**Background**

Machine tools flood the cut with coolant from a tank in their base. Machine builders need an electric immersion coolant pump: it bolts to the tank lid, hangs in the liquid and carries its motor above. We will make 10,000 a year. We press, cast and machine metal, and assemble by hand. Our die-casting foundry keeps a single general-purpose light alloy molten.

**Goals**

- Deliver 40 L/min at 14 m of head, and 80 L/min at 9 m.
- Start unaided with the coolant surface 250 mm below the top of the lid.
- Run continuously through two shifts a day.
- Keep chips over 3 mm out of the pump.
- Let no coolant run out over the lid; any seal leakage goes back to the tank.

**Constraints**

- Lid: round opening of 101 mm, four M6 holes on a 115 mm circle.
- Tank: 320 mm from the top of the lid to the floor, with up to 25 mm of sludge on the floor.
- Above the lid: at most 300 mm high, and nothing further than 125 mm from the pump's axis.
- Outlet: G 3/4 thread, above the lid.
- Mass: 13 kg at most, as one fitter lifts it in.
- Liquid: water-based coolant with fine grit, 0 to 80 °C.
- Supply: three-phase, 60 Hz, 230 V, at most 2 A a phase. Some machines offer 400 V instead. Cable entry M20 x 1.5.
- Protection: IP55 for the motor. A 12 mm test finger must not reach any turning part.
- Service: a stock IEC 71 B14 motor (spigot 70 x 2.5 mm, four M6 on 85 mm, shaft 14 x 30 mm) must fit in place of ours.

---

**1. What the tank and the duty ask for**

The foot must stay above the sludge, so it can hang at most 295 mm below the lid. The lowest coolant surface is at 250 mm. The first impeller's eye will sit about 45 mm above the foot, so it is dry at that level and something must lift the liquid to it. The lifting screw's blades reach 36 mm above the foot. To cover them, the foot must hang at least 286 mm down. I choose 287 mm.

The worst pressure is at a closed outlet, estimated at 1.9 bar. The motor gives 370 W at 3,420 rpm, so the torque is 370 / 358 = 1.03 Nm.

**2. Three small impellers, because of the 101 mm hole**

I assume that a simple pressed impeller gives a head of 0.40 u²/g at 40 L/min.

- One impeller for 14 m needs u = 18.5 m/s, or 103 mm across. It does not pass the hole.
- Two need 73 mm. In an 82.4 mm bore that leaves 4.7 mm a side for the flow to turn upward, and any reserve of head narrows it: at 16 m it is 2.1 mm.
- Three of 64 mm run at 11.5 m/s and give 3 x 0.40 x 11.5² / 9.81 = 16 m. They leave 9.2 mm a side, and 5.2 mm round the 72 mm plate under the return vanes.

I take three. Vanes behind each impeller lead the liquid back toward the shaft. A PTFE neck ring with 0.2 mm of radial play limits leakage back. It floats sideways, so it can follow the impeller.

**3. A stack of equal cups**

Nine drawn chambers at 21 mm pitch stand on a 50 mm inlet cup. The lower three hold impellers, the fourth the last vanes and the guide bearing; the upper five only carry the liquid up. One long tube for those five would need its own tool and end joints, whereas the chamber's tools exist already. Each chamber has a coined shoulder that sits on the rim below, metal on metal. Seepage there falls into the tank.

Tie rods would need lugs of about 10 mm outside the 84 mm wall, 104 mm across. Two thin straps, 22 x 1.2 mm, lie on the wall instead. Their welded eyes sink into grooves in the head, and the widest point is 96 mm.

Pressure on the 82.4 mm bore pushes with 0.19 x 5,333 = 1,013 N. The rotor carries about 170 N of this to the motor, which leaves some 420 N for each strap. Two nested disc springs, pressed flat, hold 850 N. At the fork the strap keeps 11.5 x 1.2 mm, so the stress there is 850 / 13.8 = 62 MPa. The hook's bend is still to be proved in a pull test.

**4. Starting from a low level**

A four-bladed screw, 40 mm across, turns in a tube of 42.4 mm bore under the first impeller. The tube also shuts the cup's vent holes off from the suction. A strainer with 2 mm holes closes the bottom. It hooks in on two tabs and takes one screw, so it can be cleaned without opening the stack.

**5. Two shafts, so that a stock motor fits**

One long motor shaft would save the coupling, but no stock motor has one. The pump shaft is a stainless spline, 13 x 16 mm, clamped to a standard 14 mm motor shaft by a split iron coupling with four M6 screws. The pump shaft is lifted until it butts on the motor shaft, which sets the height of the impellers. A 5 mm cross pin carries the thrust; with the seal's 30 N that is 200 / 39 = 5 MPa in double shear.

An M8 nut at 8 Nm clamps discs, spacers and bearing sleeve against a split ring: 8 / (0.2 x 0.008) = 5,000 N.

The wet guide bearing is a carbide sleeve in an alumina bush, because of the grit. The bush sits 0.06 mm tight in its steel hub. That takes the thin hub past its yield of about 210 MPa, so only 25 x 210 / 193,000 = 0.027 mm of it is elastic. From 0 to 80 °C the hub outgrows the bush by 25 x 80 x 10⁻⁵ = 0.020 mm, so it still grips, by 0.007 mm.

**6. A head that keeps the lid dry**

The iron head is flange, outlet and motor stool in one. The liquid rises inside its rear leg to the port. What the shaft seal leaks gathers in a dish and drains through a 5 mm hole to a notch in the spigot, below the lid's top face. The strap screws enter blind holes from below, so the flange has no leak path at them.

**7. The motor**

Two poles at 60 Hz give 3,600 rpm less slip. The core is 100 mm across and 68 mm long, with an air gap of 0.3 mm. The foundry's one alloy conducts worse than pure aluminium, so the rotor gets bars of 37 mm² and deep end rings.

Housing and shields are aluminium A380. Iron weighs 2.6 times as much, and only 1.5 kg is in hand. A set screw holds the stator should the hot housing let go. The fan blows down the fins. Six studs on a 16 mm square pitch let the same links join the winding in delta for 230 V or star for 400 V.

**8. Making, at 10,000 a year**

- Chambers, inlet cup, tube, shrouds, ring retainers, fan cover: drawn sheet, one thickness each, round corners.
- Blades, vanes, discs, screw, strainer, straps, guards: stamped, with bend radii of at least one thickness. Blades and vanes have tongues, laser welded from outside.
- Head and coupling: sand cast iron, with draft and stock on fits.
- Housing, shields, box, lid: die cast, with draft and even walls.
- Spacers, hub, neck rings, shafts: turned.
- Bearing sleeve and bush: sintered or fired, then ground.
- Motor cores: stamped and interlocked; the winding is inserted, the rotor's cage cast in.
- Fan: injection moulded. Gaskets: die cut.
- Bought: shaft seal, two 6202 bearings, lip seals, O-rings, springs, terminal board, fasteners.

**9. Assembly**

1. Weld impellers, vane sets, inlet tube and strap eyes. Bore the hub and shrink it round the bush.
2. Fit the stator, drive shield, rotor, top shield, fan and cover, then the terminal box.
3. Press the seal seat into the head and push the pump shaft in from below.
4. Add chambers and impellers downward, then the screw and shaft nut.
5. Add the inlet cup, hook in the straps, and turn their screws until the springs lie flat, about 1 Nm. Fit the strainer.
6. Bolt on the motor, pin and lift the coupling, tighten it, and fit the guards.

**10. Check against the brief**

| Target | Verdict |
|---|---|
| 14 m at 40 L/min | to be tested; estimate 16 m |
| 9 m at 80 L/min | to be tested; estimate 10.5 m |
| Start at 250 mm | to be tested; the blades are covered by 1 mm |
| Continuous duty | to be tested |
| Chips over 3 mm | met, 2 mm holes |
| No coolant over the lid | to be tested with a worn seal |
| Lid opening, bolts | met: spigot 100 mm, stack 96 mm at most, holes on 115 mm |
| Tank depth | met: foot 33 mm above the floor |
| Room above the lid | met: 267.5 mm high, 112 mm from the axis at the edges of the box lid |
| G 3/4, M20 entry | met |
| 13 kg | met, 11.5 kg |
| 0 to 80 °C | bush fit met; seals to be tested |
| 2 A, 230 or 400 V | links fit both; about 1.7 A at 230 V, to be tested |
| IP55 | to be tested, with the conduit fitted instead of the transport plug |
| Test finger | met: the widest gap, between fin tips, is 10.4 mm |
| Stock motor | met on face and shaft; open on thrust (see below) and on height, where 300 - 76 leaves the motor 224 mm |

Trade-offs I accept, save where marked open:

- Seal and guide bearing must not run dry. Open: at the lowest level the liquid stands 37 mm above the foot, the bearing at 103 mm and the seal faces at 281 mm, so both start dry. Their makers must say how long they stand it; if that is less than the priming time, the stack must be filled by hand before its first start and kept full by a foot valve, with the 0.3 mm gap above the priming tube sealed, as it leads to the vent holes.
- With no valve, the pump drains back at rest.
- The strap screws must not be tightened past flat springs.
- The slender shaft follows any offset of the stack and loads the guide bearing. Open: this load is still to be worked out from the cups' tolerances.
- A stock motor must have its drive-end bearing held axially, since it carries the pump's thrust. Open: the buyer must say whether his stock motors have this; if not, the head needs a thrust bearing of its own.

design.py (build123d, millimetres) builds the pieces and their assembly, and ends with product, the parts list, where each made piece names the folder of its shop programs. Its other words: bodies: what moves as one, the first standing still; joins: how the copies of a body hold; joints: a tree, each at 0 in the pose drawn; order: each copy with the way it comes from, and how far; show: about six seconds of the product at work; stands: false if it is held, hung or bolted down; mounted: what a wall, door or bench holds; in_place: wound, tied or threaded where it sits; yearly: how many are made in a year; spec: the ratings, loads, sizes and flows of such a product; turn: leaves its place by turning; harnesses: wires and cables with their ends, holds and runs, cut to length. Part 1 of 2:

FILE: design.py
"""Three-stage immersion coolant pump with its 0.37 kW three-phase motor."""
from math import acos, atan2, cos, degrees, dist, hypot, radians, sin, sqrt, tan

from build123d import *


# Stack
IMMERSION, STACK_D, PITCH, CHAMBERS, STAGES = 287, 84, 21, 9, 3
SHELL_T, FOOT_H, FOOT_D, FLOOR_HOLE = 0.8, 5, 82.2, 40
COIN_R, COIN_RAMP, RIM_LEAD = 0.2, 2, (0.3, 0.8)  # the shoulder's radii, the ramp behind it, and the rim's lead-in
INLET_H, VENT_D, VENT_Z, VENT_ANGLE = 50, 2.5, 40, 26
INLET_T, INLET_R, INLET_Z, RECESS_D, LEDGE_D, LEDGE_Z = 1.5, 6, 1.7, 66.5, 63.5, 3.1  # the foot lies on the straps' hooks
OPENING_D, EAR_D, TAB_SEAT = 58, 14, 27.5  # the ledge's opening, with an ear for the strainer's screw and a seat for each tab
STRAINER_D, STRAINER_T, MESH_D, MESH_PITCH, STRAINER_SCREW_Y = 62, 0.6, 2, 3.1, 24
TAB_W, TAB_SLIT, TAB_ROOT, TAB_BEND, TAB_TIP, TAB_ANGLE = 6, 1.2, 23.5, 24.7, 29, 35
TAB_RISE = STRAINER_T + INLET_T + 0.3  # with the play to tilt the strainer in

# Straps. Each screw is turned until its two nested disc springs lie flat (1 Nm, 850 N); shut-off pressure needs 425 N.
STRAP_W, STRAP_T, STRAP_TOP, HOOK_SLOPE, LIP_R = 22, 1.2, 276.5, 25, 34.8
LIP_TOP, HOOK_SLOT = 5, (33.1, 35.05)  # the lip bears on the outer edge of its slot in the foot
EYE_D, EYE_BORE, EYE_L, FORK_L, SPRINGS, SPRING_T = 10.5, 5.5, 8, 35, 2, 0.5
EYE_X, EYE_Z, EYE_LEAN = 42.3, STRAP_TOP - EYE_L / 2, 7  # the screw pulls in the strap's middle, and leans out so that tap and key pass the stack

# Stages; heights are counted from the underside of a chamber's floor
IMPELLER_D, NECK_D, SHROUD_T, SHROUD_Z, BLADE_H, DISC_T = 64, 35.2, 0.6, 5, 5, 1
BLADES, BLADE_T, BLADE_END, BLADE_ARC = 6, 1, 1.2, (21, 31, 25, 30)  # straight ends; the arc's inner and outer radius, and its angle at each
VANES, VANE_H, VANE_ARC, PLATE_D, PLATE_HOLE = 7, 6, (22, 35.1, 70, 20), 72, 21.6
TONGUE_L, TONGUE_PLAY, TONGUES_AT = 3, 0.2, (0.25, 0.7)  # tongues on both edges of blades and vanes, and their places along the arc
RING_BORE, RING_D, RING_T, RING_LEAD, RING_FLOAT, RING_SIDE, RETAINER_T = 35.6, 46, 1.5, 0.5, 0.5, 0.4, 0.6  # the ring floats upward and sideways
RETAINER_D, RETAINER_H = FOOT_D - 2 * SHELL_T + 0.08, PITCH - SHELL_T - 0.4  # tight in the chamber's foot, and trapped by the next floor
SPACER_D, SPACER_BORE, SLEEVE_BORE, SLEEVE_L, CAP_L, CAP_RECESS, CAP_RECESS_D = 20, 16.4, 16.03, 14, 8.5, 3.5, 16.5
BUSH_BORE, BUSH_D, BUSH_TIGHT, BUSH_L, HUB_D, HUB_LIP = 20.1, 25, 0.06, 7, 28, 1
BLADE_Z = SHROUD_Z + SHROUD_T
DISC_Z = BLADE_Z + BLADE_H
SEAMS = [INLET_H + PITCH * k for k in range(CHAMBERS + 1)]
FLOORS = [z - FOOT_H for z in SEAMS[:-1]]

PRIMER_D, PRIMER_BLADES, PRIMER_ARM, PRIMER_ROOT, PRIMER_SPAN, PRIMER_RISE, INLET_SPACER_L = 40, 4, 4, 11.5, 60, 25, 27
TUBE_D, BELL_D, BELL_FROM, BELL_TO = 44, 61.5, 22, 33  # the bell's cone is counted from the tube's top
PRIMER_Z = FLOORS[0] + DISC_Z - INLET_SPACER_L - DISC_T
TUBE_TOP = FLOORS[0] - 0.3

# Pump shaft, spline ISO 14 6 x 13 x 16, and seal EN 12756 size 12; heights above the floor
SPLINE_D, SPLINE_ROOT, SPLINE_W, SHAFT_D, NUT_THREAD = 16, 13, 3.5, 12, 8
SHAFT_END, SPLINE_FROM, STOP_Z, SEAT_Z, PIN_Z, SHAFT_TOP, PIN_D = 8, 25, 245, 288, 321, 333, 5  # its top butts on the motor shaft, which sets the height of the impellers
STOP_D, STOP_T, STOP_GROOVE_D = 18.4, 2.5, 11.5  # two half rings take the 5 kN of the shaft nut at 8 Nm
SEAL_L, SEAT_D, SEAT_L, SEAT_HOLE, DRIVER_L, PIN_SINK = 32.5, 23, 7, 19, 5, 6.5
SEAT_GROOVE_D, SHAFT_GROOVE_D, SHAFT_GROOVE_Z = 19.7, 15.3, 20  # for O-rings 19.5 x 2 and 12 x 2
SEAL_Z = SEAT_Z - SEAL_L
SLEEVE_Z = FLOORS[STAGES - 1] + DISC_Z + DISC_T
LONG_SPACER_L, STOP_RECESS_D = STOP_Z + STOP_T - SLEEVE_Z - SLEEVE_L, STOP_D + 0.3

# Head; heights from the underside of the tank flange
FLANGE_D, FLANGE_T, TANK_PCD, TANK_HOLE, SPIGOT_D, SPIGOT_H = 130, 6.5, 115, 7, 100, 8
COLLAR_Z, NOSE_L, BREAK = SEAMS[-1] - IMMERSION, 8, 0.5  # the chamfer on turned rims
GROOVE_D, GROOVE_W, GROOVE_Z, CORD = 79, 2.65, COLLAR_Z - 5, 2  # O-ring 79 x 2
TOP_D, TOP_UNDER, BOLT_SEAT, HEAD_H, TOP_HOLE = 120, 66, 68, 76, 60
LEG_W, LEG_IN, LEG_OUT, SAND_DRAFT = 42, 25, 36, 1
SEAL_BOSS_D, SEAL_BOSS_Z, DISH_D, DISH_Z = 56, 9, 48, 6  # the dish gathers what the seal leaks
PORT_D, PORT_PITCH, PORT_DEPTH, PORT_Y, PORT_Z, PORT_BOSS = 26.44, 1.814, 17, 63, 31, 39  # G 3/4 to ISO 228
PORT_DRILL, PORT_DRILL_DEPTH, PORT_CORE, PORT_STOCK = 24.5, 22, 20, 2.5
ROOM_D, ROOM_FLATS, ROOM_TOP, PASSAGE_W = 71, 59, -5, 26
EYE_GROOVE_W, EYE_GROOVE_X, STRAP_THREAD = 13, 35.5, 8.7
DRAIN_D, DRAIN_Y, DRAIN_Z, NOTCH_W, NOTCH_Y = 5, -21.5, -6.5, 12, -44
LABEL_W, LABEL_H, LABEL_T, LABEL_Z, LABEL_SUNK = 38, 54, 0.6, 36, 0.8  # the rating plate
RIVET_X, RIVET_D, RIVET_L = 16, 2.5, 6
GUARD_R, GUARD_T, GUARD_Z, GUARD_H, GUARD_ARC = 32, 1.2, 9.5, 56.5, 45
GUARD_SCREW, GUARD_NOTCH = (30, 53), (0.7, 6)

# Coupling. It is lifted until the shafts meet, and its screws are then set to 8 Nm
COUPLING_D, COUPLING_L, COUPLING_Z, COUPLING_BACK, COUPLING_GAP = 44, 54, 305, 18, 1
CLAMP_Y, CLAMP_ROWS, CLAMP_SEAT, BORE_STEP, KEYWAY_END, PIN_L = 12, (13, 42), 7, 27, 35, 20

# Motor face, IEC 71 B14
MOTOR_Z = IMMERSION + HEAD_H
B14_PCD, B14_SPIGOT, B14_H, B14_THREAD, STUB_D, STUB_L = 85, 70, 2.5, 13.5, 14, 30
KEY_W, KEY_L, KEY_Z, KEY_IN_SHAFT, KEY_IN_HUB = 5, 16, -15, 3, 2.3

# Shields and housing
SHIELD_H, FRAME_W, FRAME_SIDE_R, FRAME_CORNER_R, FRAME_SCREW = 13, 112, 300, 7, 45.5
HOUSING_H, BASE_T, LOWER_D, UPPER_D, STEP_Z, BEAD_Z, LOWER_BORE = 125, 6, 110, 107, 48, 110, 102
FIN_PITCH, FIN_TIPS, FIN_T, FIN_DRAFT, DIE_DRAFT = 12.2, (68, 67.5, 66.5, 64.5), 1.8, 2.5, 2
PEDESTAL_Y, PEDESTAL_H = 53.5, 15.5  # between the outer fins; their tops slope at 45 degrees
LUG_X, LUG_Y, LUG_D, LUG_H, EAR_T, REGISTER_H = 2 * FIN_PITCH, 51, 10, 9, 4, 4
BEARING_BORE, BEARING_D, BEARING_W, LIP_SEAL_D, LIP_SEAL_W, WAVE_H = 15, 35, 11, 26, 7, 1.7  # bearing 6202
LOWER_BEARING_Z, UPPER_BEARING_Z, LOWER_LIP_Z, UPPER_LIP_Z = 10, -2, -1.5, 13  # each on its shield
TRAY_D, TRAY_Z, RIM_CORE_D, WEEP_D = 97, 4, (101, 118), 5  # the drive shield's hollow, the grooves in its rim and its drain
WEB_FROM, WEB_GAP, WEB_T = 33, 3, 3  # the top shield's webs shut the fan cover's corners against a finger
LEAD_R, LEAD_H = 0.6, 1  # lead-ins of seats and registers
STOCK = 0.5  # on the die castings' machined faces
HOUSING_Z = MOTOR_Z + SHIELD_H
TOP_SHIELD_Z = HOUSING_Z + HOUSING_H

# Stator and rotor
STATOR_D, STATOR_BORE, CORE_L, STATOR_SLOTS, TOOTH_W, SLOT_FROM, SLOT_TO, SLOT_MOUTH = 100, 52, 68, 24, 3.6, 27.2, 38, 2
COIL_HEAD, COIL_D, AIR_GAP, PRESS = 20, 90, 0.3, 0.04
BARS, ROTOR_TOOTH_W, BAR_FROM, BAR_TO, ROTOR_BORE = 18, 3.4, 14, 25, 19.5
END_RING_BORE, END_RING_H = 21, 7.5  # with the bars they give 17 ohm a phase in hot A380: 370 W at 3,420 rpm
SKEW = 360 / STATOR_SLOTS
FAN_SEAT_D, FAN_FLAT, FAN_HUB_L, FAN_SEAT_L, FAN_GROOVE_D, FAN_END = 10, 4, 11, 7, 9.6, 3
STATOR_SEAT_Z, SET_SCREW_Y, SET_SCREW_L = 39, 13.5, 8  # the set screw lies under the terminal box; it holds the core when the hot housing lets go
CORE_Z = HOUSING_Z + STATOR_SEAT_Z + 1

# Fan and cover
FAN_Z, FAN_D, FAN_BLADES, FAN_T, FAN_H = 524, 112, 9, 2, 23
COVER_Z, COVER_W, COVER_SIDE_R, COVER_CORNER_R, COVER_H, COVER_EDGE_R, COVER_T = 497, 139, 180, 36, 53, 8, 0.8
CROWN_D, CROWN_FLAT, CROWN_H, COVER_SCREW_Z = 119, 105, 4.5, 518
DIMPLE_D, DIMPLE_TAIL, DIMPLE_H, DIMPLE_DRAFT = 9, 6.5, 2.4, 40  # the floor of the teardrop round each screw, its depth and its flank
ARM_END = COVER_W / 2 - DIMPLE_H - COVER_T - 0.05
AIR_HOLE, AIR_CORNER, AIR_RINGS = 5.5, 0.8, [(11 + 7.5 * k, 8 + 6 * k) for k in range(6)]  # square holes; radius and holes of each ring

# Terminal box: x toward the cable entry, y up, z away from the motor
PAD_X, BOX_Z, BOX_BASE, BOX_MOUTH, BOX_H, BOX_R, BOX_WALL, BOX_FLOOR, LID_H, LID_EAR = 60, 415.5, 73, 75, 33, 6, 2.5, 3, 12, 4
GASKET_T, GASKET_GAP, LID_SCREW, BOX_SCREW, LAND_D = 1, 0.85, 31.5, (21, 29.5), 7.5
ENTRY_D, ENTRY_Y, ENTRY_Z, ENTRY_X, ENTRY_SEAT = 20, 19.5, 16.5, 36.4, 31  # M20 x 1.5
ENTRY_GROOVE = 1.5  # depth, for the O-ring 20 x 2
BOARD_Y, BOARD_Z, BOARD_T, POLE_PITCH, EARTH_Y, EARTH_Z, EARTH_D = -3.5, 7, 8, 16, 26, 5, 8.5
POLE_X = POLE_PITCH / 2  # a square pitch, so that the links fit in delta and in star
LUG_T, LINK_T, M4_NUT, M4_LOCK, LEAD_L = 0.8, 1, 3.2, 0.9, 52

UP = (Align.CENTER, Align.CENTER, Align.MIN)
DOWN = (Align.CENTER, Align.CENTER, Align.MAX)


def polar(r, angle):
    return r * cos(radians(angle)), r * sin(radians(angle))


def corners(x, y):
    return [(x, y), (-x, y), (-x, -y), (x, -y)]


def outline(points, plane=Plane.XZ):
    """A face through the points; a third number rounds that corner."""
    shape = Face(Wire.make_polygon([p[:2] for p in points]))
    for x, y, r in (p for p in points if len(p) == 3):
        shape = shape.fillet_2d(r, [shape.vertices().sort_by_distance((x, y, 0))[0]])
    return plane * (shape if shape.normal_at().Z > 0 else -shape)


def turn_at(a, b, c):
    """Degrees by which the line a, b, c turns left at b."""
    return (degrees(atan2(c[1] - b[1], c[0] - b[0]) - atan2(b[1] - a[1], b[0] - a[0])) + 180) % 360 - 180


def beside(line, t):
    """The other face of a sheet, t to the left of the line."""
    other = []
    for k, p in enumerate(line):
        a, b = (line[k - 1], p) if k else line[:2]
        turn = turn_at(a, p, line[k + 1]) if 0 < k < len(line) - 1 else 0
        dx, dy = polar(t / cos(radians(turn / 2)), degrees(atan2(b[1] - a[1], b[0] - a[0])) + 90 + turn / 2)
        other.append((p[0] + dx, p[1] + dy, *(r - t if turn > 0 else r + t for r in p[2:])))
    return other


def sheet(line, t, plane=Plane.XZ):
    return outline(line + beside(line, t)[::-1], plane)


def barrel_square(width, side_r, corner_r):
    """A square with bulging sides."""
    with BuildSketch() as plan:
        Circle(width)
        for k in range(4):
            with Locations(Rot(Z=90 * k) * Pos(side_r - width / 2, 0)):
                Circle(side_r, mode=Mode.INTERSECT)
        fillet(plan.vertices(), corner_r)
    return plan.sketch


def notched_square(half, notch, r):
    """A square that passes inside a screw boss at each corner."""
    quarter = [(half, notch, 1.8), (notch, notch, r), (notch, half, 1.8)]
    return outline([(x * c - y * s, x * s + y * c, r) for c, s in ((1, 0), (0, 1), (-1, 0), (0, -1)) for x, y, r in quarter], Plane.XY)


def ring(d, bore, length):
    with BuildPart() as part:
        Cylinder(d / 2, length, align=UP)
        Hole(bore / 2)
    return part.part


def post(d, h, draft=DIE_DRAFT):
    """A boss or core pin, d across at its free end, which is h above (or below) the origin."""
    with BuildPart() as part:
        revolve(outline([(0, 0), (d / 2 + abs(h) * tan(radians(draft)), 0), (d / 2, h), (0, h)]))
    return part.part


# ---------------------------------------------------------------- wet end
R = STACK_D / 2
# The wall is drawn with a ramp, and a flat shoulder is then coined into its outside, to seat on the rim below.
CHAMBER_LINE = [(FLOOR_HOLE / 2, 0), (FOOT_D / 2, 0, 2.4), (FOOT_D / 2, FOOT_H, COIN_R), (R, FOOT_H, COIN_R), (R, FOOT_H + PITCH)]
CHAMBER_INSIDE = [(FLOOR_HOLE / 2, SHELL_T), (FOOT_D / 2 - SHELL_T, SHELL_T, 1.6), (FOOT_D / 2 - SHELL_T, FOOT_H, 2), (R - SHELL_T, FOOT_H + COIN_RAMP, 2)]
RIM_LINE = [(R - SHELL_T, FOOT_H + PITCH - RIM_LEAD[1]), (R - SHELL_T + RIM_LEAD[0], FOOT_H + PITCH)]
INLET_LINE = [(0, LEDGE_Z), (LEDGE_D / 2, LEDGE_Z, INLET_T), (RECESS_D / 2, INLET_Z, 2 * INLET_T), (R, INLET_Z, INLET_R), (R, INLET_H)]
TUBE_LINE = [(TUBE_D / 2, 0), (TUBE_D / 2, BELL_FROM, 4), (BELL_D / 2, BELL_TO, 4), (BELL_D / 2, TUBE_TOP - LEDGE_Z - INLET_T)]
SHROUD_LINE = [(NECK_D / 2, 0), (NECK_D / 2, SHROUD_Z, 2.4), (IMPELLER_D / 2, SHROUD_Z)]
RETAINER_LINE = [(FLOOR_HOLE / 2, RING_T + RING_FLOAT), (RING_D / 2 + RING_SIDE - RING_FLOAT, RING_T + RING_FLOAT, 1.2), (RING_D / 2 + RING_SIDE + RING_T, 0, 1.5),
                 (RETAINER_D / 2, 0, 1.8), (RETAINER_D / 2, RETAINER_H)]
HOOK_Z = INLET_Z + INLET_R * (1 - tan(radians(45 - HOOK_SLOPE / 2)))
STRAP_LINE = [(R, STRAP_TOP), (R, HOOK_Z, INLET_R), (LIP_R, HOOK_Z - (R - LIP_R) * tan(radians(HOOK_SLOPE)), STRAP_T), (LIP_R, LIP_TOP)]
EYE = Pos(EYE_X, 0, EYE_Z) * Rot(Y=-EYE_LEAN) * Pos(Z=-EYE_L / 2)  # the eye's lower end
STRAP_HOLES = [Pos(Z=-IMMERSION) * Rot(Z=a) * EYE * Pos(Z=EYE_L + 3.3) * Rot(X=180) for a in (0, 180)]  # their mouths, on the head
TAB_LINE = [(TAB_ROOT - 1, 0), (TAB_BEND, 0, 2 * STRAINER_T), (TAB_BEND + TAB_RISE, TAB_RISE, STRAINER_T), (TAB_TIP, TAB_RISE)]
TAB_WAYS = (-90 - TAB_ANGLE, -90 + TAB_ANGLE)
VENT_WAYS = (-90 - VENT_ANGLE, -90 + VENT_ANGLE)


def make_chamber():
    with BuildPart() as chamber:
        revolve(outline(CHAMBER_LINE + (CHAMBER_INSIDE + RIM_LINE)[::-1]))
    return chamber.part


def make_vane_chamber():
    """A chamber that carries return vanes under its floor."""
    with BuildPart() as chamber:
        add(make_chamber())
        extrude(tongue_slots(VANE_ARC, VANES), SHELL_T, mode=Mode.SUBTRACT)
    return chamber.part


def inlet_openings():
    with BuildSketch() as openings:
        Circle(HOOK_SLOT[1])  # slots for the straps' lips
        Circle(HOOK_SLOT[0], mode=Mode.SUBTRACT)
        Rectangle(STACK_D, STRAP_W + 0.6, mode=Mode.INTERSECT)
        Circle(OPENING_D / 2)
        with Locations(*[Rot(Z=a) * Pos(TAB_SEAT, 0) for a in TAB_WAYS]):
            Rectangle(3, TAB_W + 2 * TAB_SLIT, align=(Align.MIN, Align.CENTER), mode=Mode.SUBTRACT)
        with Locations((0, STRAINER_SCREW_Y + 2)):
            Circle(EAR_D / 2, mode=Mode.SUBTRACT)
        with Locations((0, STRAINER_SCREW_Y)):
            Circle(2.4 / 2)
    return openings.sketch


def make_inlet():
    with BuildPart() as inlet:
        revolve(sheet(INLET_LINE, INLET_T))
        extrude(inlet_openings(), LEDGE_Z + INLET_T, dir=(0, 0, 1), mode=Mode.SUBTRACT)
        with Locations((0, 0, INLET_H)):  # socket for the lowest chamber's foot
            Hole(R - SHELL_T, FOOT_H + 0.5)
        with Locations(*[Plane((*polar(R, a), VENT_Z), z_dir=(*polar(1, a), 0)) for a in VENT_WAYS]):
            Hole(VENT_D / 2, 3)
    return inlet.part


def strainer_blank(tab_tip):
    """The flat disc, with its two tabs ending at tab_tip."""
    mesh = [(MESH_PITCH * sqrt(3) / 2 * i, MESH_PITCH * (j + i % 2 / 2)) for i in range(-11, 12) for j in range(-10, 10)]
    plain = lambda x, y: y > STRAINER_SCREW_Y - 5 + abs(x) * tan(radians(30)) or any(dist((x, y), polar(TAB_SEAT, a)) < 8 for a in TAB_WAYS)
    mesh = [p for p in mesh if hypot(*p) < OPENING_D / 2 - 0.3 and not plain(*p)]
    with BuildSketch() as blank:
        Circle(STRAINER_D / 2)
        with Locations(*[Rot(Z=a) * Pos(TAB_ROOT, 0) for a in TAB_WAYS]):
            Rectangle(10, TAB_W + 2 * TAB_SLIT, align=(Align.MIN, Align.CENTER), mode=Mode.SUBTRACT)
            Rectangle(tab_tip - TAB_ROOT, TAB_W, align=(Align.MIN, Align.CENTER))
        with Locations((0, STRAINER_SCREW_Y)):
            Circle(3.2 / 2, mode=Mode.SUBTRACT)
    plate = blank.face()
    return Face(plate.outer_wire(), plate.inner_wires() + [Wire.make_circle(MESH_D / 2, Plane((*p, 0))) for p in mesh])


def make_strainer():
    with BuildPart() as strainer:
        extrude(strainer_blank(TAB_ROOT + 0.5), STRAINER_T, dir=(0, 0, 1))
        for a in TAB_WAYS:
            extrude(Rot(Z=a) * sheet(TAB_LINE, STRAINER_T), TAB_W / 2, both=True)
    return strainer.part


def strap_strip(line):
    """Curved across its width, to lie on the stack."""
    with BuildPart() as strip:
        revolve(Rot(Z=-45) * sheet(line, STRAP_T), revolution_arc=90)
        Box(2 * STACK_D, STRAP_W, 3 * STRAP_TOP, mode=Mode.INTERSECT)
        with BuildSketch(Plane.YZ.shift_origin((0, 0, STRAP_TOP))):  # a fork for the eye and its screw
            SlotOverall(2 * FORK_L, EYE_D, rotation=90)
        extrude(amount=STACK_D, mode=Mode.SUBTRACT)
    return strip.part


def make_strap():
    return strap_strip(STRAP_LINE)


def make_strap_eye():
    return ring(EYE_D, EYE_BORE, EYE_L)


def make_neck_ring():
    with BuildPart() as neck_ring:
        Cylinder(RING_D / 2, RING_T, align=UP)
        with Locations((0, 0, RING_T)):
            CounterSinkHole(RING_BORE / 2, RING_BORE / 2 + RING_LEAD, counter_sink_angle=90)
    return neck_ring.part


def make_retainer():
    with BuildPart() as retainer:
        revolve(sheet(RETAINER_LINE, RETAINER_T))
    return retainer.part


def make_shroud():
    with BuildPart() as shroud:
        revolve(sheet(SHROUD_LINE, SHROUD_T))
        extrude(tongue_slots(BLADE_ARC, BLADES), BLADE_Z, mode=Mode.SUBTRACT)
    return shroud.part


def spline(play=0):
    with BuildSketch() as profile:
        for k in range(3):
            Rectangle(2 * SPLINE_D, SPLINE_W + play, rotation=60 * k)
        Circle((SPLINE_D + play) / 2, mode=Mode.INTERSECT)
        Circle((SPLINE_ROOT + play) / 2)
    return profile.sketch


def make_impeller_disc():
    with BuildPart() as disc:
        Cylinder(IMPELLER_D / 2, DISC_T, align=UP)
        extrude(spline(play=0.2), DISC_T, mode=Mode.SUBTRACT)
        extrude(tongue_slots(BLADE_ARC, BLADES), DISC_T, mode=Mode.SUBTRACT)
    return disc.part


def primer_hub():
    with BuildSketch() as hub:
        with PolarLocations(0, PRIMER_BLADES):
            Rectangle(PRIMER_D / 2, PRIMER_ARM, align=Align.MIN)
        Circle(PRIMER_D / 2, mode=Mode.INTERSECT)
        Circle(SPACER_D / 2)
        add(spline(play=0.2), mode=Mode.SUBTRACT)
    return hub.sketch


def primer_flap():
    """A blade in the flat, from the end of its bend."""
    with BuildSketch() as flap:
        Circle(PRIMER_D / 2)
        Circle(PRIMER_ROOT, mode=Mode.SUBTRACT)
        add(outline([(0, 0), (PRIMER_D, 0), polar(PRIMER_D, -PRIMER_SPAN)], Plane.XY), mode=Mode.INTERSECT)
    return flap.sketch


def make_priming_screw():
    """It turns anticlockwise from above; each blade rises behind its arm."""
    fold = Axis((0, 0, 2 * DISC_T), (-1, 0, 0))
    with BuildPart() as blade:
        revolve(outline([(PRIMER_ROOT, 0), (PRIMER_D / 2, 0), (PRIMER_D / 2, DISC_T), (PRIMER_ROOT, DISC_T)]), fold, PRIMER_RISE)
        extrude(primer_flap().rotate(fold, PRIMER_RISE), DISC_T)
    with BuildPart() as screw:
        extrude(primer_hub(), DISC_T)
        with PolarLocations(0, PRIMER_BLADES):
            add(blade.part)
    return screw.part


def make_priming_tube():
    """Drawn bell upward. It stands on the inlet cup's ledge, and shuts the vents off from the suction."""
    with BuildPart() as tube:
        revolve(sheet(TUBE_LINE, SHELL_T))
    return tube.part


def swept_back(r1, r2, angle1, angle2):
    """The one arc that crosses both radii at these angles: its radius, its centre's distance from the axis, and its sweep."""
    radius = (r2**2 - r1**2) / (2 * (r2 * cos(radians(angle2)) - r1 * cos(radians(angle1))))
    centre = sqrt(r1**2 + radius**2 - 2 * r1 * radius * cos(radians(angle1)))
    start, end = (degrees(acos((r**2 - centre**2 - radius**2) / (2 * centre * radius))) for r in (r1, r2))
    return radius, centre, end, start - end


def curved_strip(arc, height, below, above):
    """Its tongues pass through the sheets below and above."""
    radius, _, _, sweep = swept_back(*arc)
    span = degrees(TONGUE_L / radius)
    section = lambda low, high: outline([(radius - BLADE_T / 2, low), (radius + BLADE_T / 2, low), (radius + BLADE_T / 2, high), (radius - BLADE_T / 2, high)])
    with BuildPart() as strip:
        revolve(section(0, height), revolution_arc=sweep)
        for end in strip.faces().sort_by(SortBy.AREA)[:2]:
            extrude(end, BLADE_END)
        for at in TONGUES_AT:
            revolve(Rot(Z=at * sweep - span / 2) * section(-below, height + above), revolution_arc=span)
    return strip.part


def strip_places(arc, count, z):
    _, centre, first, _ = swept_back(*arc)
    return [Rot(Z=360 / count * k) * Pos(centre, 0, z) * Rot(Z=first) for k in range(count)]


def tongue_slots(arc, count):
    radius, _, _, sweep = swept_back(*arc)
    with BuildSketch() as slots:
        with Locations(*[place * Rot(Z=at * sweep) * Pos(radius, 0) for place in strip_places(arc, count, 0) for at in TONGUES_AT]):
            Rectangle(BLADE_T + TONGUE_PLAY, TONGUE_L + TONGUE_PLAY)
    return slots.sketch


def make_blade():
    return curved_strip(BLADE_ARC, BLADE_H, SHROUD_T, DISC_T)


def make_vane():
    return curved_strip(VANE_ARC, VANE_H, SHELL_T, SHELL_T)


def make_vane_plate():
    with BuildPart() as plate:
        add(ring(PLATE_D, PLATE_HOLE, SHELL_T))
        extrude(tongue_slots(VANE_ARC, VANES), SHELL_T, mode=Mode.SUBTRACT)
    return plate.part


def make_inlet_spacer():
    return ring(SPACER_D, SPACER_BORE, INLET_SPACER_L)


def make_spacer():
    return ring(SPACER_D, SPACER_BORE, PITCH - DISC_T)


def make_long_spacer():
    """Its recess keeps the two halves of the stop ring in their groove."""
    with BuildPart() as spacer:
        Cylinder(SPACER_D / 2, LONG_SPACER_L, align=UP)
        with Locations((0, 0, LONG_SPACER_L)):
            CounterBoreHole(SPACER_BORE / 2, STOP_RECESS_D / 2, STOP_T)
    return spacer.part


def make_stop_ring_half():
    with BuildPart() as half:
        add(ring(STOP_D, STOP_GROOVE_D + 0.1, STOP_T))
        split(bisect_by=Plane.YZ.offset(0.5))
    return half.part


def make_clamp_cap():
    with BuildPart() as cap:
        Cylinder(SPACER_D / 2, CAP_L, align=DOWN)
        CounterBoreHole((NUT_THREAD + 0.4) / 2, CAP_RECESS_D / 2, CAP_RECESS)
    return cap.part


def make_bearing_sleeve():
    return ring(SPACER_D, SLEEVE_BORE, SLEEVE_L)


def make_bearing_bush():
    return ring(BUSH_D + BUSH_TIGHT, BUSH_BORE, BUSH_L)


def make_bearing_hub():
    """Its seat is bored after welding, true to the chamber's foot; the bush then goes in onto the lip."""
    with BuildPart() as hub:
        Cylinder(HUB_D / 2, HUB_LIP + BUSH_L, align=UP)
        with Locations((0, 0, HUB_LIP + BUSH_L)):
            CounterBoreHole(PLATE_HOLE / 2, BUSH_D / 2, BUSH_L)
    return hub.part


def pump_shaft_line():
    """Radius and height above the floor, from the threaded end up."""
    m, s, r, groove = NUT_THREAD / 2, SPLINE_D / 2 + 0.5, SHAFT_D / 2, STOP_GROOVE_D / 2
    low, high = STOP_Z - 0.15, STOP_Z + STOP_T
    return [(m - 0.8, SHAFT_END), (m, SHAFT_END + 0.8), (m, SPLINE_FROM), (s, SPLINE_FROM), (s, low), (groove, low), (groove, high),
            (s, high), (s, SEAL_Z), (r, SEAL_Z), (r, SHAFT_TOP - 2), (r - 0.7, SHAFT_TOP)]


def make_pump_shaft():
    with BuildPart() as shaft:
        extrude(spline(), SHAFT_TOP - SHAFT_END)
        revolve(outline([(r, z - SHAFT_END) for r, z in [(0, SHAFT_END), *pump_shaft_line(), (0, SHAFT_TOP)]]), mode=Mode.INTERSECT)
        with Locations(*[Plane((s * SHAFT_D / 2, 0, PIN_Z - SHAFT_END), z_dir=(s, 0, 0)) for s in (1, -1)]):  # countersunk, for the seal's O-ring to pass
            CounterSinkHole(PIN_D / 2, PIN_SINK / 2, SHAFT_D / 2, 90)
    return shaft.part


# ---------------------------------------------------------------- head and coupling
def drafted_band(z0, z1, reach=70):
    """A slab from z0 to z1 on the parting, which thins toward both sides."""
    rise = reach * tan(radians(SAND_DRAFT))
    with BuildPart() as band:
        extrude(outline([(0, z0), (reach, z0 + rise), (reach, z1 - rise), (0, z1), (-reach, z1 - rise), (-reach, z0 + rise)]), reach, both=True)
    return band.part


def drafted_disc(d, z0, z1):
    with BuildPart() as disc:
        add(drafted_band(z0, z1))
        Cylinder(d / 2, 400, mode=Mode.INTERSECT)
    return disc.part


def head_casting():
    """The outside as it is cast, with stock on its ends, on the collar and under the flange. The mould parts on x = 0."""
    half, slope, port_y = LEG_W / 2, tan(radians(SAND_DRAFT)), PORT_Y + PORT_STOCK
    legs = [(-LEG_OUT - 4.5, 2), (-LEG_OUT - 4.5, FLANGE_T + 0.6), (-LEG_OUT, FLANGE_T + 0.6, 3), (-LEG_OUT, TOP_UNDER + 4), (LEG_OUT, TOP_UNDER + 4), (LEG_OUT, 2)]
    with BuildPart() as head:
        extrude(outline(legs, Plane.YZ), half, both=True, taper=SAND_DRAFT)
        with BuildSketch(Plane.YZ):
            with Locations((0, (FLANGE_T + TOP_UNDER) / 2)):
                RectangleRounded(2 * LEG_IN, TOP_UNDER - FLANGE_T + 2, 4)
        extrude(amount=half + 1, both=True, taper=-SAND_DRAFT, mode=Mode.SUBTRACT)
        b = PORT_BOSS / 2
        with BuildPart() as port:
            with BuildSketch(Plane.XZ.offset(-LEG_IN - 3)):
                with Locations((0, PORT_Z)):
                    Circle(b)
                    Rectangle(PORT_BOSS, PORT_Z - 2, align=(Align.CENTER, Align.MAX))
            extrude(amount=-50)
            extrude(outline([(-b - 1, 0), (-b - 1, port_y - (b + 1) * slope), (0, port_y), (b + 1, port_y - (b + 1) * slope), (b + 1, 0)], Plane.XY), HEAD_H, mode=Mode.INTERSECT)
        add(drafted_disc(STACK_D + 4, COLLAR_Z - NOSE_L - 2.8, 0))
        add(drafted_disc(SPIGOT_D + 4, -SPIGOT_H - 2.4, 1))
        flange = drafted_disc(FLANGE_D, -2.8, FLANGE_T)
        add(flange.fillet(1, flange.edges().filter_by(GeomType.ELLIPSE).filter_by_position(Axis.Z, 2, FLANGE_T)))
        add(drafted_disc(SEAL_BOSS_D, 0, SEAL_BOSS_Z))
        add(drafted_disc(TOP_D + 4, TOP_UNDER, HEAD_H + 2.8))
        with BuildSketch(Plane.YZ.offset(EYE_GROOVE_X)):  # grooves for the straps' eyes and screws
            with Locations((0, 0.5 - SPIGOT_H)):
                RectangleRounded(EYE_GROOVE_W, -COLLAR_Z - SPIGOT_H - 3, 3, align=(Align.CENTER, Align.MAX))
        groove = extrude(amount=18, taper=-2, mode=Mode.SUBTRACT)
        mirror(groove, Plane.YZ, mode=Mode.SUBTRACT)
    return head.part


def head_core(bottom, port_end):
    """The wet room, the passage up the rear leg and the port."""
    r = PORT_CORE / 2
    passage = [(14, -22), (34.5, -22), (34.5, -9, 6), (43, -1, 6), (43, PORT_Z + r + 1, 4), (30, PORT_Z + r + 1, 4), (30, 3, 4), (14, -9)]
    with BuildPart() as core:
        revolve(outline([(0, bottom), (ROOM_D / 2, bottom), (ROOM_D / 2, ROOM_TOP, 6), (0, ROOM_TOP)]))
        Box(ROOM_FLATS, 200, 400, mode=Mode.INTERSECT)
        with BuildSketch(Plane.XZ.offset(-DRAIN_Y - 8)):  # rib round the drain
            with Locations((0, DRAIN_Z + 4)):
                SlotOverall(28, 18, rotation=90)
        extrude(amount=30, mode=Mode.SUBTRACT)
        with BuildPart() as riser:
            extrude(outline(passage, Plane.YZ), PASSAGE_W / 2, both=True)
            fillet(riser.faces().filter_by(Plane.YZ).edges(), 3)
        with Locations(Plane.XZ.offset(-38).shift_origin((0, 38, PORT_Z))):
            Cylinder(r, port_end - 38, align=DOWN)
    return core.part


def head_turned_line():
    """What the lathe leaves: radius and height, from the nose up."""
    nose, end, spigot, rim, top = FOOT_D / 2, COLLAR_Z - NOSE_L, SPIGOT_D / 2, FLANGE_D / 2, TOP_D / 2
    return [(0, end), (nose - 0.6, end), (nose, end + 1.5), (nose, GROOVE_Z), (GROOVE_D / 2, GROOVE_Z), (GROOVE_D / 2, GROOVE_Z + GROOVE_W), (nose, GROOVE_Z + GROOVE_W),
            (nose, COLLAR_Z), (R, COLLAR_Z), (R, -SPIGOT_H), (spigot - BREAK, -SPIGOT_H), (spigot, BREAK - SPIGOT_H), (spigot, 0), (rim - BREAK, 0), (rim + 1, BREAK + 1),
            (80, BREAK + 1), (80, TOP_UNDER - 2), (top - BREAK, TOP_UNDER - 2), (top - BREAK, BOLT_SEAT), (top, BOLT_SEAT + BREAK), (top, HEAD_H - BREAK), (top - BREAK, HEAD_H),
            (B14_SPIGOT / 2, HEAD_H), (B14_SPIGOT / 2, HEAD_H - B14_H - 0.5), (TOP_HOLE / 2, HEAD_H - B14_H - 0.5), (TOP_HOLE / 2, TOP_UNDER - 2), (0, TOP_UNDER - 2)]


def seal_bore_line():
    """The seat of the seal, EN 12756 size 12, with a lead-in of 20 degrees for its O-ring."""
    r, floor = SEAT_D / 2, SEAT_Z - IMMERSION
    return [(r + 1.1, ROOM_TOP - 1.5), (r, ROOM_TOP + 1.5), (r, floor), (SEAT_HOLE / 2, floor), (SEAT_HOLE / 2, SEAL_BOSS_Z + 5)]


LABEL = Pos(0, LABEL_SUNK - LEG_OUT, LABEL_Z) * Rot(X=90)
RIVETS = [(RIVET_X, 0), (-RIVET_X, 0)]


def make_head():
    with BuildPart() as head:
        add(head_casting())
        add(head_core(COLLAR_Z - 20, PORT_Y + 5), mode=Mode.SUBTRACT)
        revolve(outline(head_turned_line()), mode=Mode.INTERSECT)
        bore = seal_bore_line()
        revolve(outline([(0, bore[0][1]), *bore, (0, bore[-1][1])]), mode=Mode.SUBTRACT)
        with Locations((0, 0, FLANGE_T)), PolarLocations(TANK_PCD / 2, 4, 45):
            Hole(TANK_HOLE / 2, 10)
        with Locations((0, 0, HEAD_H)), PolarLocations(B14_PCD / 2, 4, 45):
            Hole(6.6 / 2, 11)
        with Locations(*STRAP_HOLES):  # blind, for the straps' screws
            CounterBoreHole(4.2 / 2, 5 / 2, STRAP_THREAD, STRAP_THREAD + 1.3)
        with Locations((0, 0, BOLT_SEAT)), PolarLocations(LEG_W / 2 + 1 + 25, 2):  # seats of the motor bolts
            Box(50, TOP_D, 4, align=DOWN, mode=Mode.SUBTRACT)
        with Locations(*[Plane((x, y, GUARD_SCREW[1]), z_dir=(x, 0, 0)) for x, y in corners(LEG_W / 2, GUARD_SCREW[0])]):
            Hole(4 / 2, 12)
        with Locations((0, 0, DISH_Z)):
            Cylinder(DISH_D / 2, SEAL_BOSS_Z, align=UP, mode=Mode.SUBTRACT)
        with Locations((0, PORT_Y, FLANGE_T + 1.5)):  # the port's face
            Box(PORT_BOSS + 2, 5, TOP_UNDER - 15, align=(Align.CENTER, Align.MIN, Align.MIN), mode=Mode.SUBTRACT)
        with Locations(Plane((0, PORT_Y, PORT_Z), z_dir=(0, 1, 0))):
            CounterBoreHole(PORT_DRILL / 2, PORT_D / 2, PORT_DEPTH, PORT_DRILL_DEPTH)
        with Locations(LABEL):  # a milled flat for the rating plate
            Box(LEG_W + 2, LABEL_H + 0.6, 6, align=UP, mode=Mode.SUBTRACT)
            with Locations(*RIVETS):
                Hole(RIVET_D / 2, RIVET_L + 1)
        with Locations(Plane((0, NOTCH_Y, DRAIN_Z), z_dir=(0, -1, 0))):  # seal leakage drains through a notch in the spigot
            Cylinder(NOTCH_W / 2, 10, align=UP, mode=Mode.SUBTRACT)
            Cylinder(DRAIN_D / 2, DRAIN_Y - NOTCH_Y, align=DOWN, mode=Mode.SUBTRACT)
        with Locations((0, DRAIN_Y, DRAIN_Z - 3)):
            Cylinder(DRAIN_D / 2 + 0.5, 22, align=UP, mode=Mode.SUBTRACT)
    return head.part


def make_rating_plate():
    with BuildPart() as plate:
        with BuildSketch():
            RectangleRounded(LABEL_W, LABEL_H, 1.5)
            with Locations(*RIVETS):
                Circle(2.8 / 2, mode=Mode.SUBTRACT)
        extrude(amount=LABEL_T)
    return plate.part


def guard_line():
    """From a tab on the rear leg, round the coupling, to a tab on the front leg."""
    c, s = polar(1, GUARD_ARC)
    edge = (GUARD_R - LEG_W / 2 * c) / s
    return [(LEG_W / 2, LEG_OUT), (LEG_W / 2, edge, 2 * GUARD_T), (GUARD_R / c, 0, GUARD_R), (LEG_W / 2, -edge, 2 * GUARD_T), (LEG_W / 2, -LEG_OUT)]


def make_side_guard():
    with BuildPart() as guard:
        extrude(sheet(guard_line(), GUARD_T, Plane.XY), GUARD_H, dir=(0, 0, 1))
        with Locations(Rot(Z=GUARD_ARC) * Pos(GUARD_R, GUARD_NOTCH[0], GUARD_H)):  # the tabs pass under the motor bolts
            notch = Box(30, 20, GUARD_NOTCH[1], align=(Align.CENTER, Align.MIN, Align.MAX), mode=Mode.SUBTRACT)
        mirror(notch, Plane.XZ, mode=Mode.SUBTRACT)
        with Locations(*[Plane((LEG_W / 2, s * GUARD_SCREW[0], GUARD_SCREW[1] - GUARD_Z), z_dir=(1, 0, 0)) for s in (1, -1)]):
            Hole(4.5 / 2, 2)
    return guard.part


def coupling_casting(face):
    """Half a drum with a flat back; its split face lies at x = face."""
    r = COUPLING_D / 2
    with BuildPart() as half:
        extrude(outline([(face, 0), (COUPLING_BACK, 0.5), (COUPLING_BACK, COUPLING_L - 0.5), (face, COUPLING_L)]), r, both=True)
        with Locations((-3, 0, 0)):
            Cylinder(r + 0.3, COUPLING_L, align=UP, mode=Mode.INTERSECT)
    return half.part


def make_coupling_half():
    """Two halves are bored together on a shim, and stay a pair."""
    with BuildPart() as half:
        add(coupling_casting(COUPLING_GAP / 2))
        with Locations((0, 0, COUPLING_L)):
            CounterBoreHole(SHAFT_D / 2, STUB_D / 2, COUPLING_L - BORE_STEP)
        with BuildSketch(Plane.YZ.shift_origin((0, 0, COUPLING_L))):
            SlotCenterToCenter(2 * (COUPLING_L - KEYWAY_END), KEY_W, rotation=90)
        extrude(amount=STUB_D / 2 + KEY_IN_HUB, mode=Mode.SUBTRACT)
        with Locations(Plane.YZ.shift_origin((0, 0, PIN_Z - COUPLING_Z))):
            Hole(PIN_D / 2, PIN_L / 2 + 0.5)
        with Locations(*[Plane((COUPLING_BACK, CLAMP_Y, z), z_dir=(1, 0, 0)) for z in CLAMP_ROWS]):
            CounterBoreHole(6.6 / 2, 11 / 2, COUPLING_BACK - CLAMP_SEAT)
        with Locations(*[Plane((COUPLING_BACK, -CLAMP_Y, z), z_dir=(1, 0, 0)) for z in CLAMP_ROWS]):
            Hole(6 / 2)
    return half.part


# ---------------------------------------------------------------- motor
B14_HOLES = [polar(B14_PCD / 2, 45 + 90 * k) for k in range(4)]
FRAME_HOLES, LUGS = corners(FRAME_SCREW, FRAME_SCREW), corners(LUG_X, LUG_Y)
PAD = Plane((-PAD_X, 0, BOX_Z - HOUSING_Z), x_dir=(0, -1, 0), z_dir=(-1, 0, 0))
LOWER_HUB_H = LOWER_BEARING_Z + BEARING_W + 5
UPPER_SEAT = UPPER_BEARING_Z + BEARING_W + WAVE_H
UPPER_HUB_H = UPPER_LIP_Z + LIP_SEAL_W + LEAD_H
WEEP = Plane((0, FRAME_W / 2, TRAY_Z + WEEP_D / 2), z_dir=(0, 1, 0))
EARTH_TOP, SET_BOSS_TOP = GASKET_GAP + EARTH_Z, STATOR_D / 2 + SET_SCREW_L - PAD_X  # both counted outward from the pad; the set screw's boss ends below it


def lead_in(r, mouth, flare, way):
    """The chamfer from a seat's mouth to its radius r; the seat runs up (1) or down (-1) from there."""
    return [(r + flare, mouth), (r, mouth + way * LEAD_H)]


def rim_cores():
    """Four grooves from the motor's face, which leave the rim an even wall."""
    depth, (inner, outer), lean = SHIELD_H - 3.5, RIM_CORE_D, 0.4
    with BuildPart() as cores:
        extrude(Pos(Z=-STOCK) * barrel_square(FRAME_W - 4.4, FRAME_SIDE_R, FRAME_CORNER_R), depth, taper=2.5)
        revolve(outline([(inner / 2, -STOCK), (outer / 2, -STOCK), (outer / 2 - lean, depth), (inner / 2 + lean, depth)]), mode=Mode.INTERSECT)
        for turn in (0, 90):
            with BuildSketch(Plane.XY.offset(-STOCK)):
                Rectangle(2 * FRAME_W, WEEP_D + 3, rotation=turn)
            extrude(amount=depth, taper=-3, mode=Mode.SUBTRACT)
    return cores.part


def drive_shield_casting():
    """A tray with a closed spigot for the housing. Stock lies on both faces and registers."""
    s, register, face, top, tray = STOCK, LOWER_BORE / 2 + STOCK, SHIELD_H + STOCK, SHIELD_H + REGISTER_H, TRAY_D / 2
    with BuildPart() as shield:
        extrude(Pos(Z=-s) * barrel_square(FRAME_W, FRAME_SIDE_R, FRAME_CORNER_R), SHIELD_H + 2 * s, taper=1.5)
        revolve(outline([(0, face), (register + 0.2, face), (register, top), (0, top)]))
        revolve(outline([(0, TRAY_Z), (tray - 0.6, TRAY_Z, 1), (tray, top), (0, top)]), mode=Mode.SUBTRACT)
        revolve(outline([(0, -B14_H), (B14_SPIGOT / 2 + s, -B14_H), (B14_SPIGOT / 2 + s + 0.2, 0), (34.7, 3), (33, 10, 3), (0, 10)]))
        revolve(outline([(16.5, -B14_H - 1), (17.1, 6.5, 1.5), (29.5, 6.5, 1.5), (31.8, -B14_H - 1)]), mode=Mode.SUBTRACT)
        add(rim_cores(), mode=Mode.SUBTRACT)
        with Locations((0, 0, 8)):
            add(post(42, LOWER_HUB_H - 8))
        with Locations(*[(*p, 2) for p in B14_HOLES]):
            add(post(10.5, B14_THREAD + 3, 1.5))
        with BuildSketch(Plane.XY.offset(top - 1)):
            with PolarLocations(tray - 1.5, 4, 45):
                Rectangle(5, 6)
        extrude(amount=TRAY_Z - top, taper=-1.5)
    return shield.part


def make_drive_shield():
    r, seal, clip = BEARING_D / 2, LIP_SEAL_D / 2, LOWER_BEARING_Z + BEARING_W
    spigot, register = B14_SPIGOT / 2 - 0.01, LOWER_BORE / 2 - 0.01
    with BuildPart() as shield:
        add(drive_shield_casting())
        revolve(outline([*lead_in(seal, -B14_H, LEAD_R, 1)[::-1], (spigot, -B14_H), (spigot, 0), (80, 0), (80, SHIELD_H), (register, SHIELD_H),
                         *lead_in(register, SHIELD_H + REGISTER_H, -LEAD_R, -1)[::-1], (register - LEAD_R, LOWER_HUB_H), *lead_in(r, LOWER_HUB_H, LEAD_R, -1),
                         (r, clip + 1.6), (r + 1, clip + 1.6), (r + 1, clip), (r, clip), (r, LOWER_BEARING_Z), (seal, LOWER_BEARING_Z)]), mode=Mode.INTERSECT)
        with Locations(WEEP):
            Hole(WEEP_D / 2, 11)
        with Locations(*B14_HOLES):
            Cylinder(6 / 2, B14_THREAD, align=UP, mode=Mode.SUBTRACT)
            Cylinder(5 / 2, B14_THREAD + 1.5, align=UP, mode=Mode.SUBTRACT)
        with Locations(*FRAME_HOLES):
            Hole(5 / 2)
    return shield.part


def fin(at, tip, foot):
    """One fin of the side that faces +x."""
    root, half = 36, FIN_T / 2
    thick = half + (tip - root) * tan(radians(FIN_DRAFT))
    with BuildPart() as part:
        extrude(outline([(root, at - thick), (tip, at - half), (tip, at + half), (root, at + thick)], Plane.XY), HOUSING_H)
        extrude(outline([(root, foot - 1.5), (tip, foot, 6), (tip, HOUSING_H - 2, 2), (root, HOUSING_H - 0.5)]), 50, both=True, mode=Mode.INTERSECT)
    return part.part


def housing_casting():
    """The outside, which four slides form."""
    low, up, top = LOWER_D / 2, UPPER_D / 2, HOUSING_H + STOCK
    pad_top = BOX_Z - HOUSING_Z + BOX_BASE / 2
    full, short = ([fin(k * FIN_PITCH, FIN_TIPS[abs(k)], foot) for k in range(-3, 4)] for foot in (BASE_T - 1, pad_top - 1))
    with BuildPart() as housing:
        with BuildSketch(PAD):
            RectangleRounded(BOX_BASE, BOX_BASE, BOX_R - 1)
        extrude(amount=-26, taper=-DIE_DRAFT)
        with BuildSketch(PAD):
            RectangleRounded(BOX_BASE - 8, BOX_BASE - 8, 2.5)
        extrude(amount=-26, taper=DIE_DRAFT, mode=Mode.SUBTRACT)
        with Locations(PAD.offset(-14)), Locations(*corners(*BOX_SCREW)):
            add(post(8.5, 14))
        with Locations(PAD.offset(-8)):  # bosses for the stator's set screw and for the earth terminal, which stands bare through the box's floor
            with Locations((0, SET_SCREW_Y)):
                add(post(9.5, 8 + SET_BOSS_TOP))
            with Locations((0, EARTH_Y)):
                add(post(EARTH_D, 8 + EARTH_TOP))
        with BuildPart() as base:
            extrude(Pos(Z=-STOCK) * barrel_square(FRAME_W - 0.6, FRAME_SIDE_R, FRAME_CORNER_R), BASE_T + 3)
            revolve(outline([(0, -1), (80, -1), (80, BASE_T), (50, BASE_T + 1), (0, BASE_T + 1)]), mode=Mode.INTERSECT)
        revolve(outline([(0, -STOCK), (low, -STOCK), (low, STEP_Z - 1), (up, STEP_Z + 2), (up, BEAD_Z - 2), (up + 0.8, BEAD_Z), (up, BEAD_Z + 2), (up, top), (0, top)]))
        for side in range(4):
            add([Rot(Z=90 * side) * one for one in (short if side == 2 else full)])
        pedestal = [(40, BASE_T - 1), (PEDESTAL_Y, BASE_T - 1), (PEDESTAL_Y, PEDESTAL_H), (40, PEDESTAL_H + PEDESTAL_Y - 40)]
        for turn in (0, 180):
            for x in (2.5 * FIN_PITCH, -2.5 * FIN_PITCH):
                extrude(Rot(Z=turn) * outline(pedestal, Plane.YZ.offset(x)), FIN_PITCH / 2, both=True)
        extrude(outline([(-PAD_X, pad_top - 5), (-PAD_X, pad_top + 1.5), (-75, pad_top + 4), (-75, pad_top - 5)]), 45, both=True, mode=Mode.SUBTRACT)  # room for the box
        r, lean = LUG_D / 2, 0.7
        for x, y in LUGS:
            way = 1 if y > 0 else -1
            with BuildPart() as lug:
                plan = [(x - r - lean, way * 43), (x - r, y + way * r, r - 0.1), (x + r, y + way * r, r - 0.1), (x + r + lean, way * 43)]
                extrude(outline(plan, Plane.XY.offset(top)), -LUG_H - 3)
                extrude(outline([(way * 40, top), (way * 65, top), (way * 65, top - LUG_H), (way * 40, top - LUG_H - 2)], Plane.YZ), 40, both=True, mode=Mode.INTERSECT)
        with BuildSketch(PAD.offset(-2)):  # the leads' way out
            with Locations((0, -7.5)):
                RectangleRounded(56, 30, 5)
        extrude(amount=-24, taper=DIE_DRAFT, mode=Mode.SUBTRACT)
    return housing.part


def pedestal_cores():
    """They hollow the pedestals from the drive end."""
    return [Pos(*p, -STOCK) * post(6, PEDESTAL_H, 2.5) for p in corners(31.5, PEDESTAL_Y - 6)]

def make_housing():
    with BuildPart() as housing:
        add(housing_casting())
        add(pedestal_cores(), mode=Mode.SUBTRACT)
        revolve(outline([(LOWER_BORE / 2, 0), (90, 0), (90, HOUSING_H), (STATOR_D / 2, HOUSING_H), (STATOR_D / 2, STATOR_SEAT_Z), (LOWER_BORE / 2, STATOR_SEAT_Z - 3)]), mode=Mode.INTERSECT)
        with Locations(*[(*p, BASE_T + 2) for p in FRAME_HOLES]):
            CounterBoreHole(5.5 / 2, 11 / 2, 2, BASE_T + 2)
        with Locations(*[(*p, HOUSING_H) for p in LUGS]):
            Hole(5 / 2, LUG_H + 3)
        with Locations(PAD), Locations(*corners(*BOX_SCREW)):
            Hole(4 / 2, 9.3)
        with Locations(PAD.location * Pos(0, EARTH_Y, EARTH_TOP)):
            Hole(4 / 2, 9.8)
        with Locations(PAD.location * Pos(0, SET_SCREW_Y, SET_BOSS_TOP)):
            Hole(5 / 2, SET_SCREW_L + 1)
    return housing.part


def top_shield_casting():
    s, r, roof = STOCK, STATOR_D / 2, UPPER_SEAT + 3
    tab, tab_top = ARM_END, COVER_SCREW_Z - TOP_SHIELD_Z + 5.5
    with BuildPart() as shield:
        revolve(outline([(0, UPPER_BEARING_Z - 1), (20.5, UPPER_BEARING_Z - 1), (21.2, UPPER_SEAT, 1.5), (46.5, UPPER_SEAT, 3), (47.3, -REGISTER_H), (r + s, -REGISTER_H),
                         (r + s + 0.2, -s), (UPPER_D / 2, -s), (UPPER_D / 2 - 0.2, EAR_T - 0.5), (r, EAR_T - 0.5, 1), (r - 0.5, roof, 5), (16.5, roof, 1.5), (16, UPPER_HUB_H), (0, UPPER_HUB_H)]))
        with BuildSketch(Plane.XY.offset(-s)):
            for x, y in LUGS:
                with Locations(Rot(Z=degrees(atan2(y, x))) * Pos(hypot(x, y) - 5, 0)):
                    SlotCenterToCenter(10, LUG_D)
            Circle(r - 1.5, mode=Mode.SUBTRACT)
        extrude(amount=EAR_T + s, taper=DIE_DRAFT)
        with BuildPart():  # webs, which leave the air its way between the fins
            inset = COVER_T + WEB_GAP
            extrude(Pos(Z=-s) * barrel_square(COVER_W - 2 * inset, COVER_SIDE_R - inset, COVER_CORNER_R - inset), WEB_T + s, taper=DIE_DRAFT)
            for turn in (0, 90):
                with BuildSketch(Plane.XY.offset(-s)):
                    Rectangle(COVER_W, 2 * WEB_FROM, rotation=turn)
                extrude(amount=EAR_T + s, taper=-DIE_DRAFT, mode=Mode.SUBTRACT)
            Hole(r + 1)
        for way in (1, -1):  # arms for the fan cover's screws
            arm = [(r - 1.5, -s), (tab + s + 0.5, -s), (tab + s, tab_top), (tab - 6, tab_top), (tab - 7, EAR_T, 2), (r - 1.5, EAR_T)]
            with BuildPart():
                extrude(outline([(way * p[0], *p[1:]) for p in arm], Plane.YZ), 7, both=True)
                extrude(outline([(-6, -s), (6, -s), (5.2, tab_top), (-5.2, tab_top)]), 80, both=True, mode=Mode.INTERSECT)
    return shield.part


def make_top_shield():
    r, seal, register = BEARING_D / 2, LIP_SEAL_D / 2, STATOR_D / 2 - 0.01
    with BuildPart() as shield:
        add(top_shield_casting())
        revolve(outline([*lead_in(r, UPPER_BEARING_Z - 1, LEAD_R, 1)[::-1], (r + LEAD_R, -REGISTER_H), *lead_in(register, -REGISTER_H, -LEAD_R, 1), (register, 0), (80, 0), (80, 30),
                         (seal + LEAD_R, 30), *lead_in(seal, UPPER_HUB_H, LEAD_R, -1), (seal, UPPER_SEAT), (r, UPPER_SEAT)]), mode=Mode.INTERSECT)
        with Locations(*LUGS):
            Hole(5.5 / 2)
        with Locations(*[Plane((0, way * ARM_END, COVER_SCREW_Z - TOP_SHIELD_Z), x_dir=(1, 0, 0), z_dir=(0, way, 0)) for way in (1, -1)]):
            Box(20, 60, 3, align=UP, mode=Mode.SUBTRACT)
            Hole(4 / 2, 8)
    return shield.part


def core_slots(count, tooth, inner, outer, corner):
    """Tapered slots between parallel teeth."""
    half = lambda r: r * tan(radians(180 / count)) - tooth / 2
    slot = outline([(inner, -half(inner)), (outer, -half(outer), corner), (outer, half(outer), corner), (inner, half(inner))], Plane.XY)
    return [Rot(Z=360 / count * k) * slot for k in range(count)]


def stator_slots():
    return core_slots(STATOR_SLOTS, TOOTH_W, SLOT_FROM, SLOT_TO, 2)


def stator_stack(d):
    with BuildPart() as core:
        with BuildSketch():
            Circle(d / 2)
            Circle(STATOR_BORE / 2, mode=Mode.SUBTRACT)
            add(stator_slots(), mode=Mode.SUBTRACT)
            with PolarLocations(SLOT_FROM - 0.5, STATOR_SLOTS):
                Rectangle(3, SLOT_MOUTH, mode=Mode.SUBTRACT)
        extrude(amount=CORE_L)
    return core.part


def make_stator_core():
    return stator_stack(STATOR_D + 2 * PRESS)


def make_winding():
    """The room that the three phases fill; the slot liners are counted in it."""
    inner, outer, neck = SLOT_FROM - 0.2, COIL_D / 2, 3
    with BuildPart() as winding:
        for z, way in ((0, -1), (CORE_L, 1)):
            revolve(outline([(inner, z + way * neck), (outer, z + way * neck, 5), (outer, z + way * COIL_HEAD, 7), (inner + 2, z + way * COIL_HEAD, 7)]))
        extrude([Pos(Z=-neck - 1) * slot for slot in stator_slots()], CORE_L + 2 * neck + 2)
    return winding.part
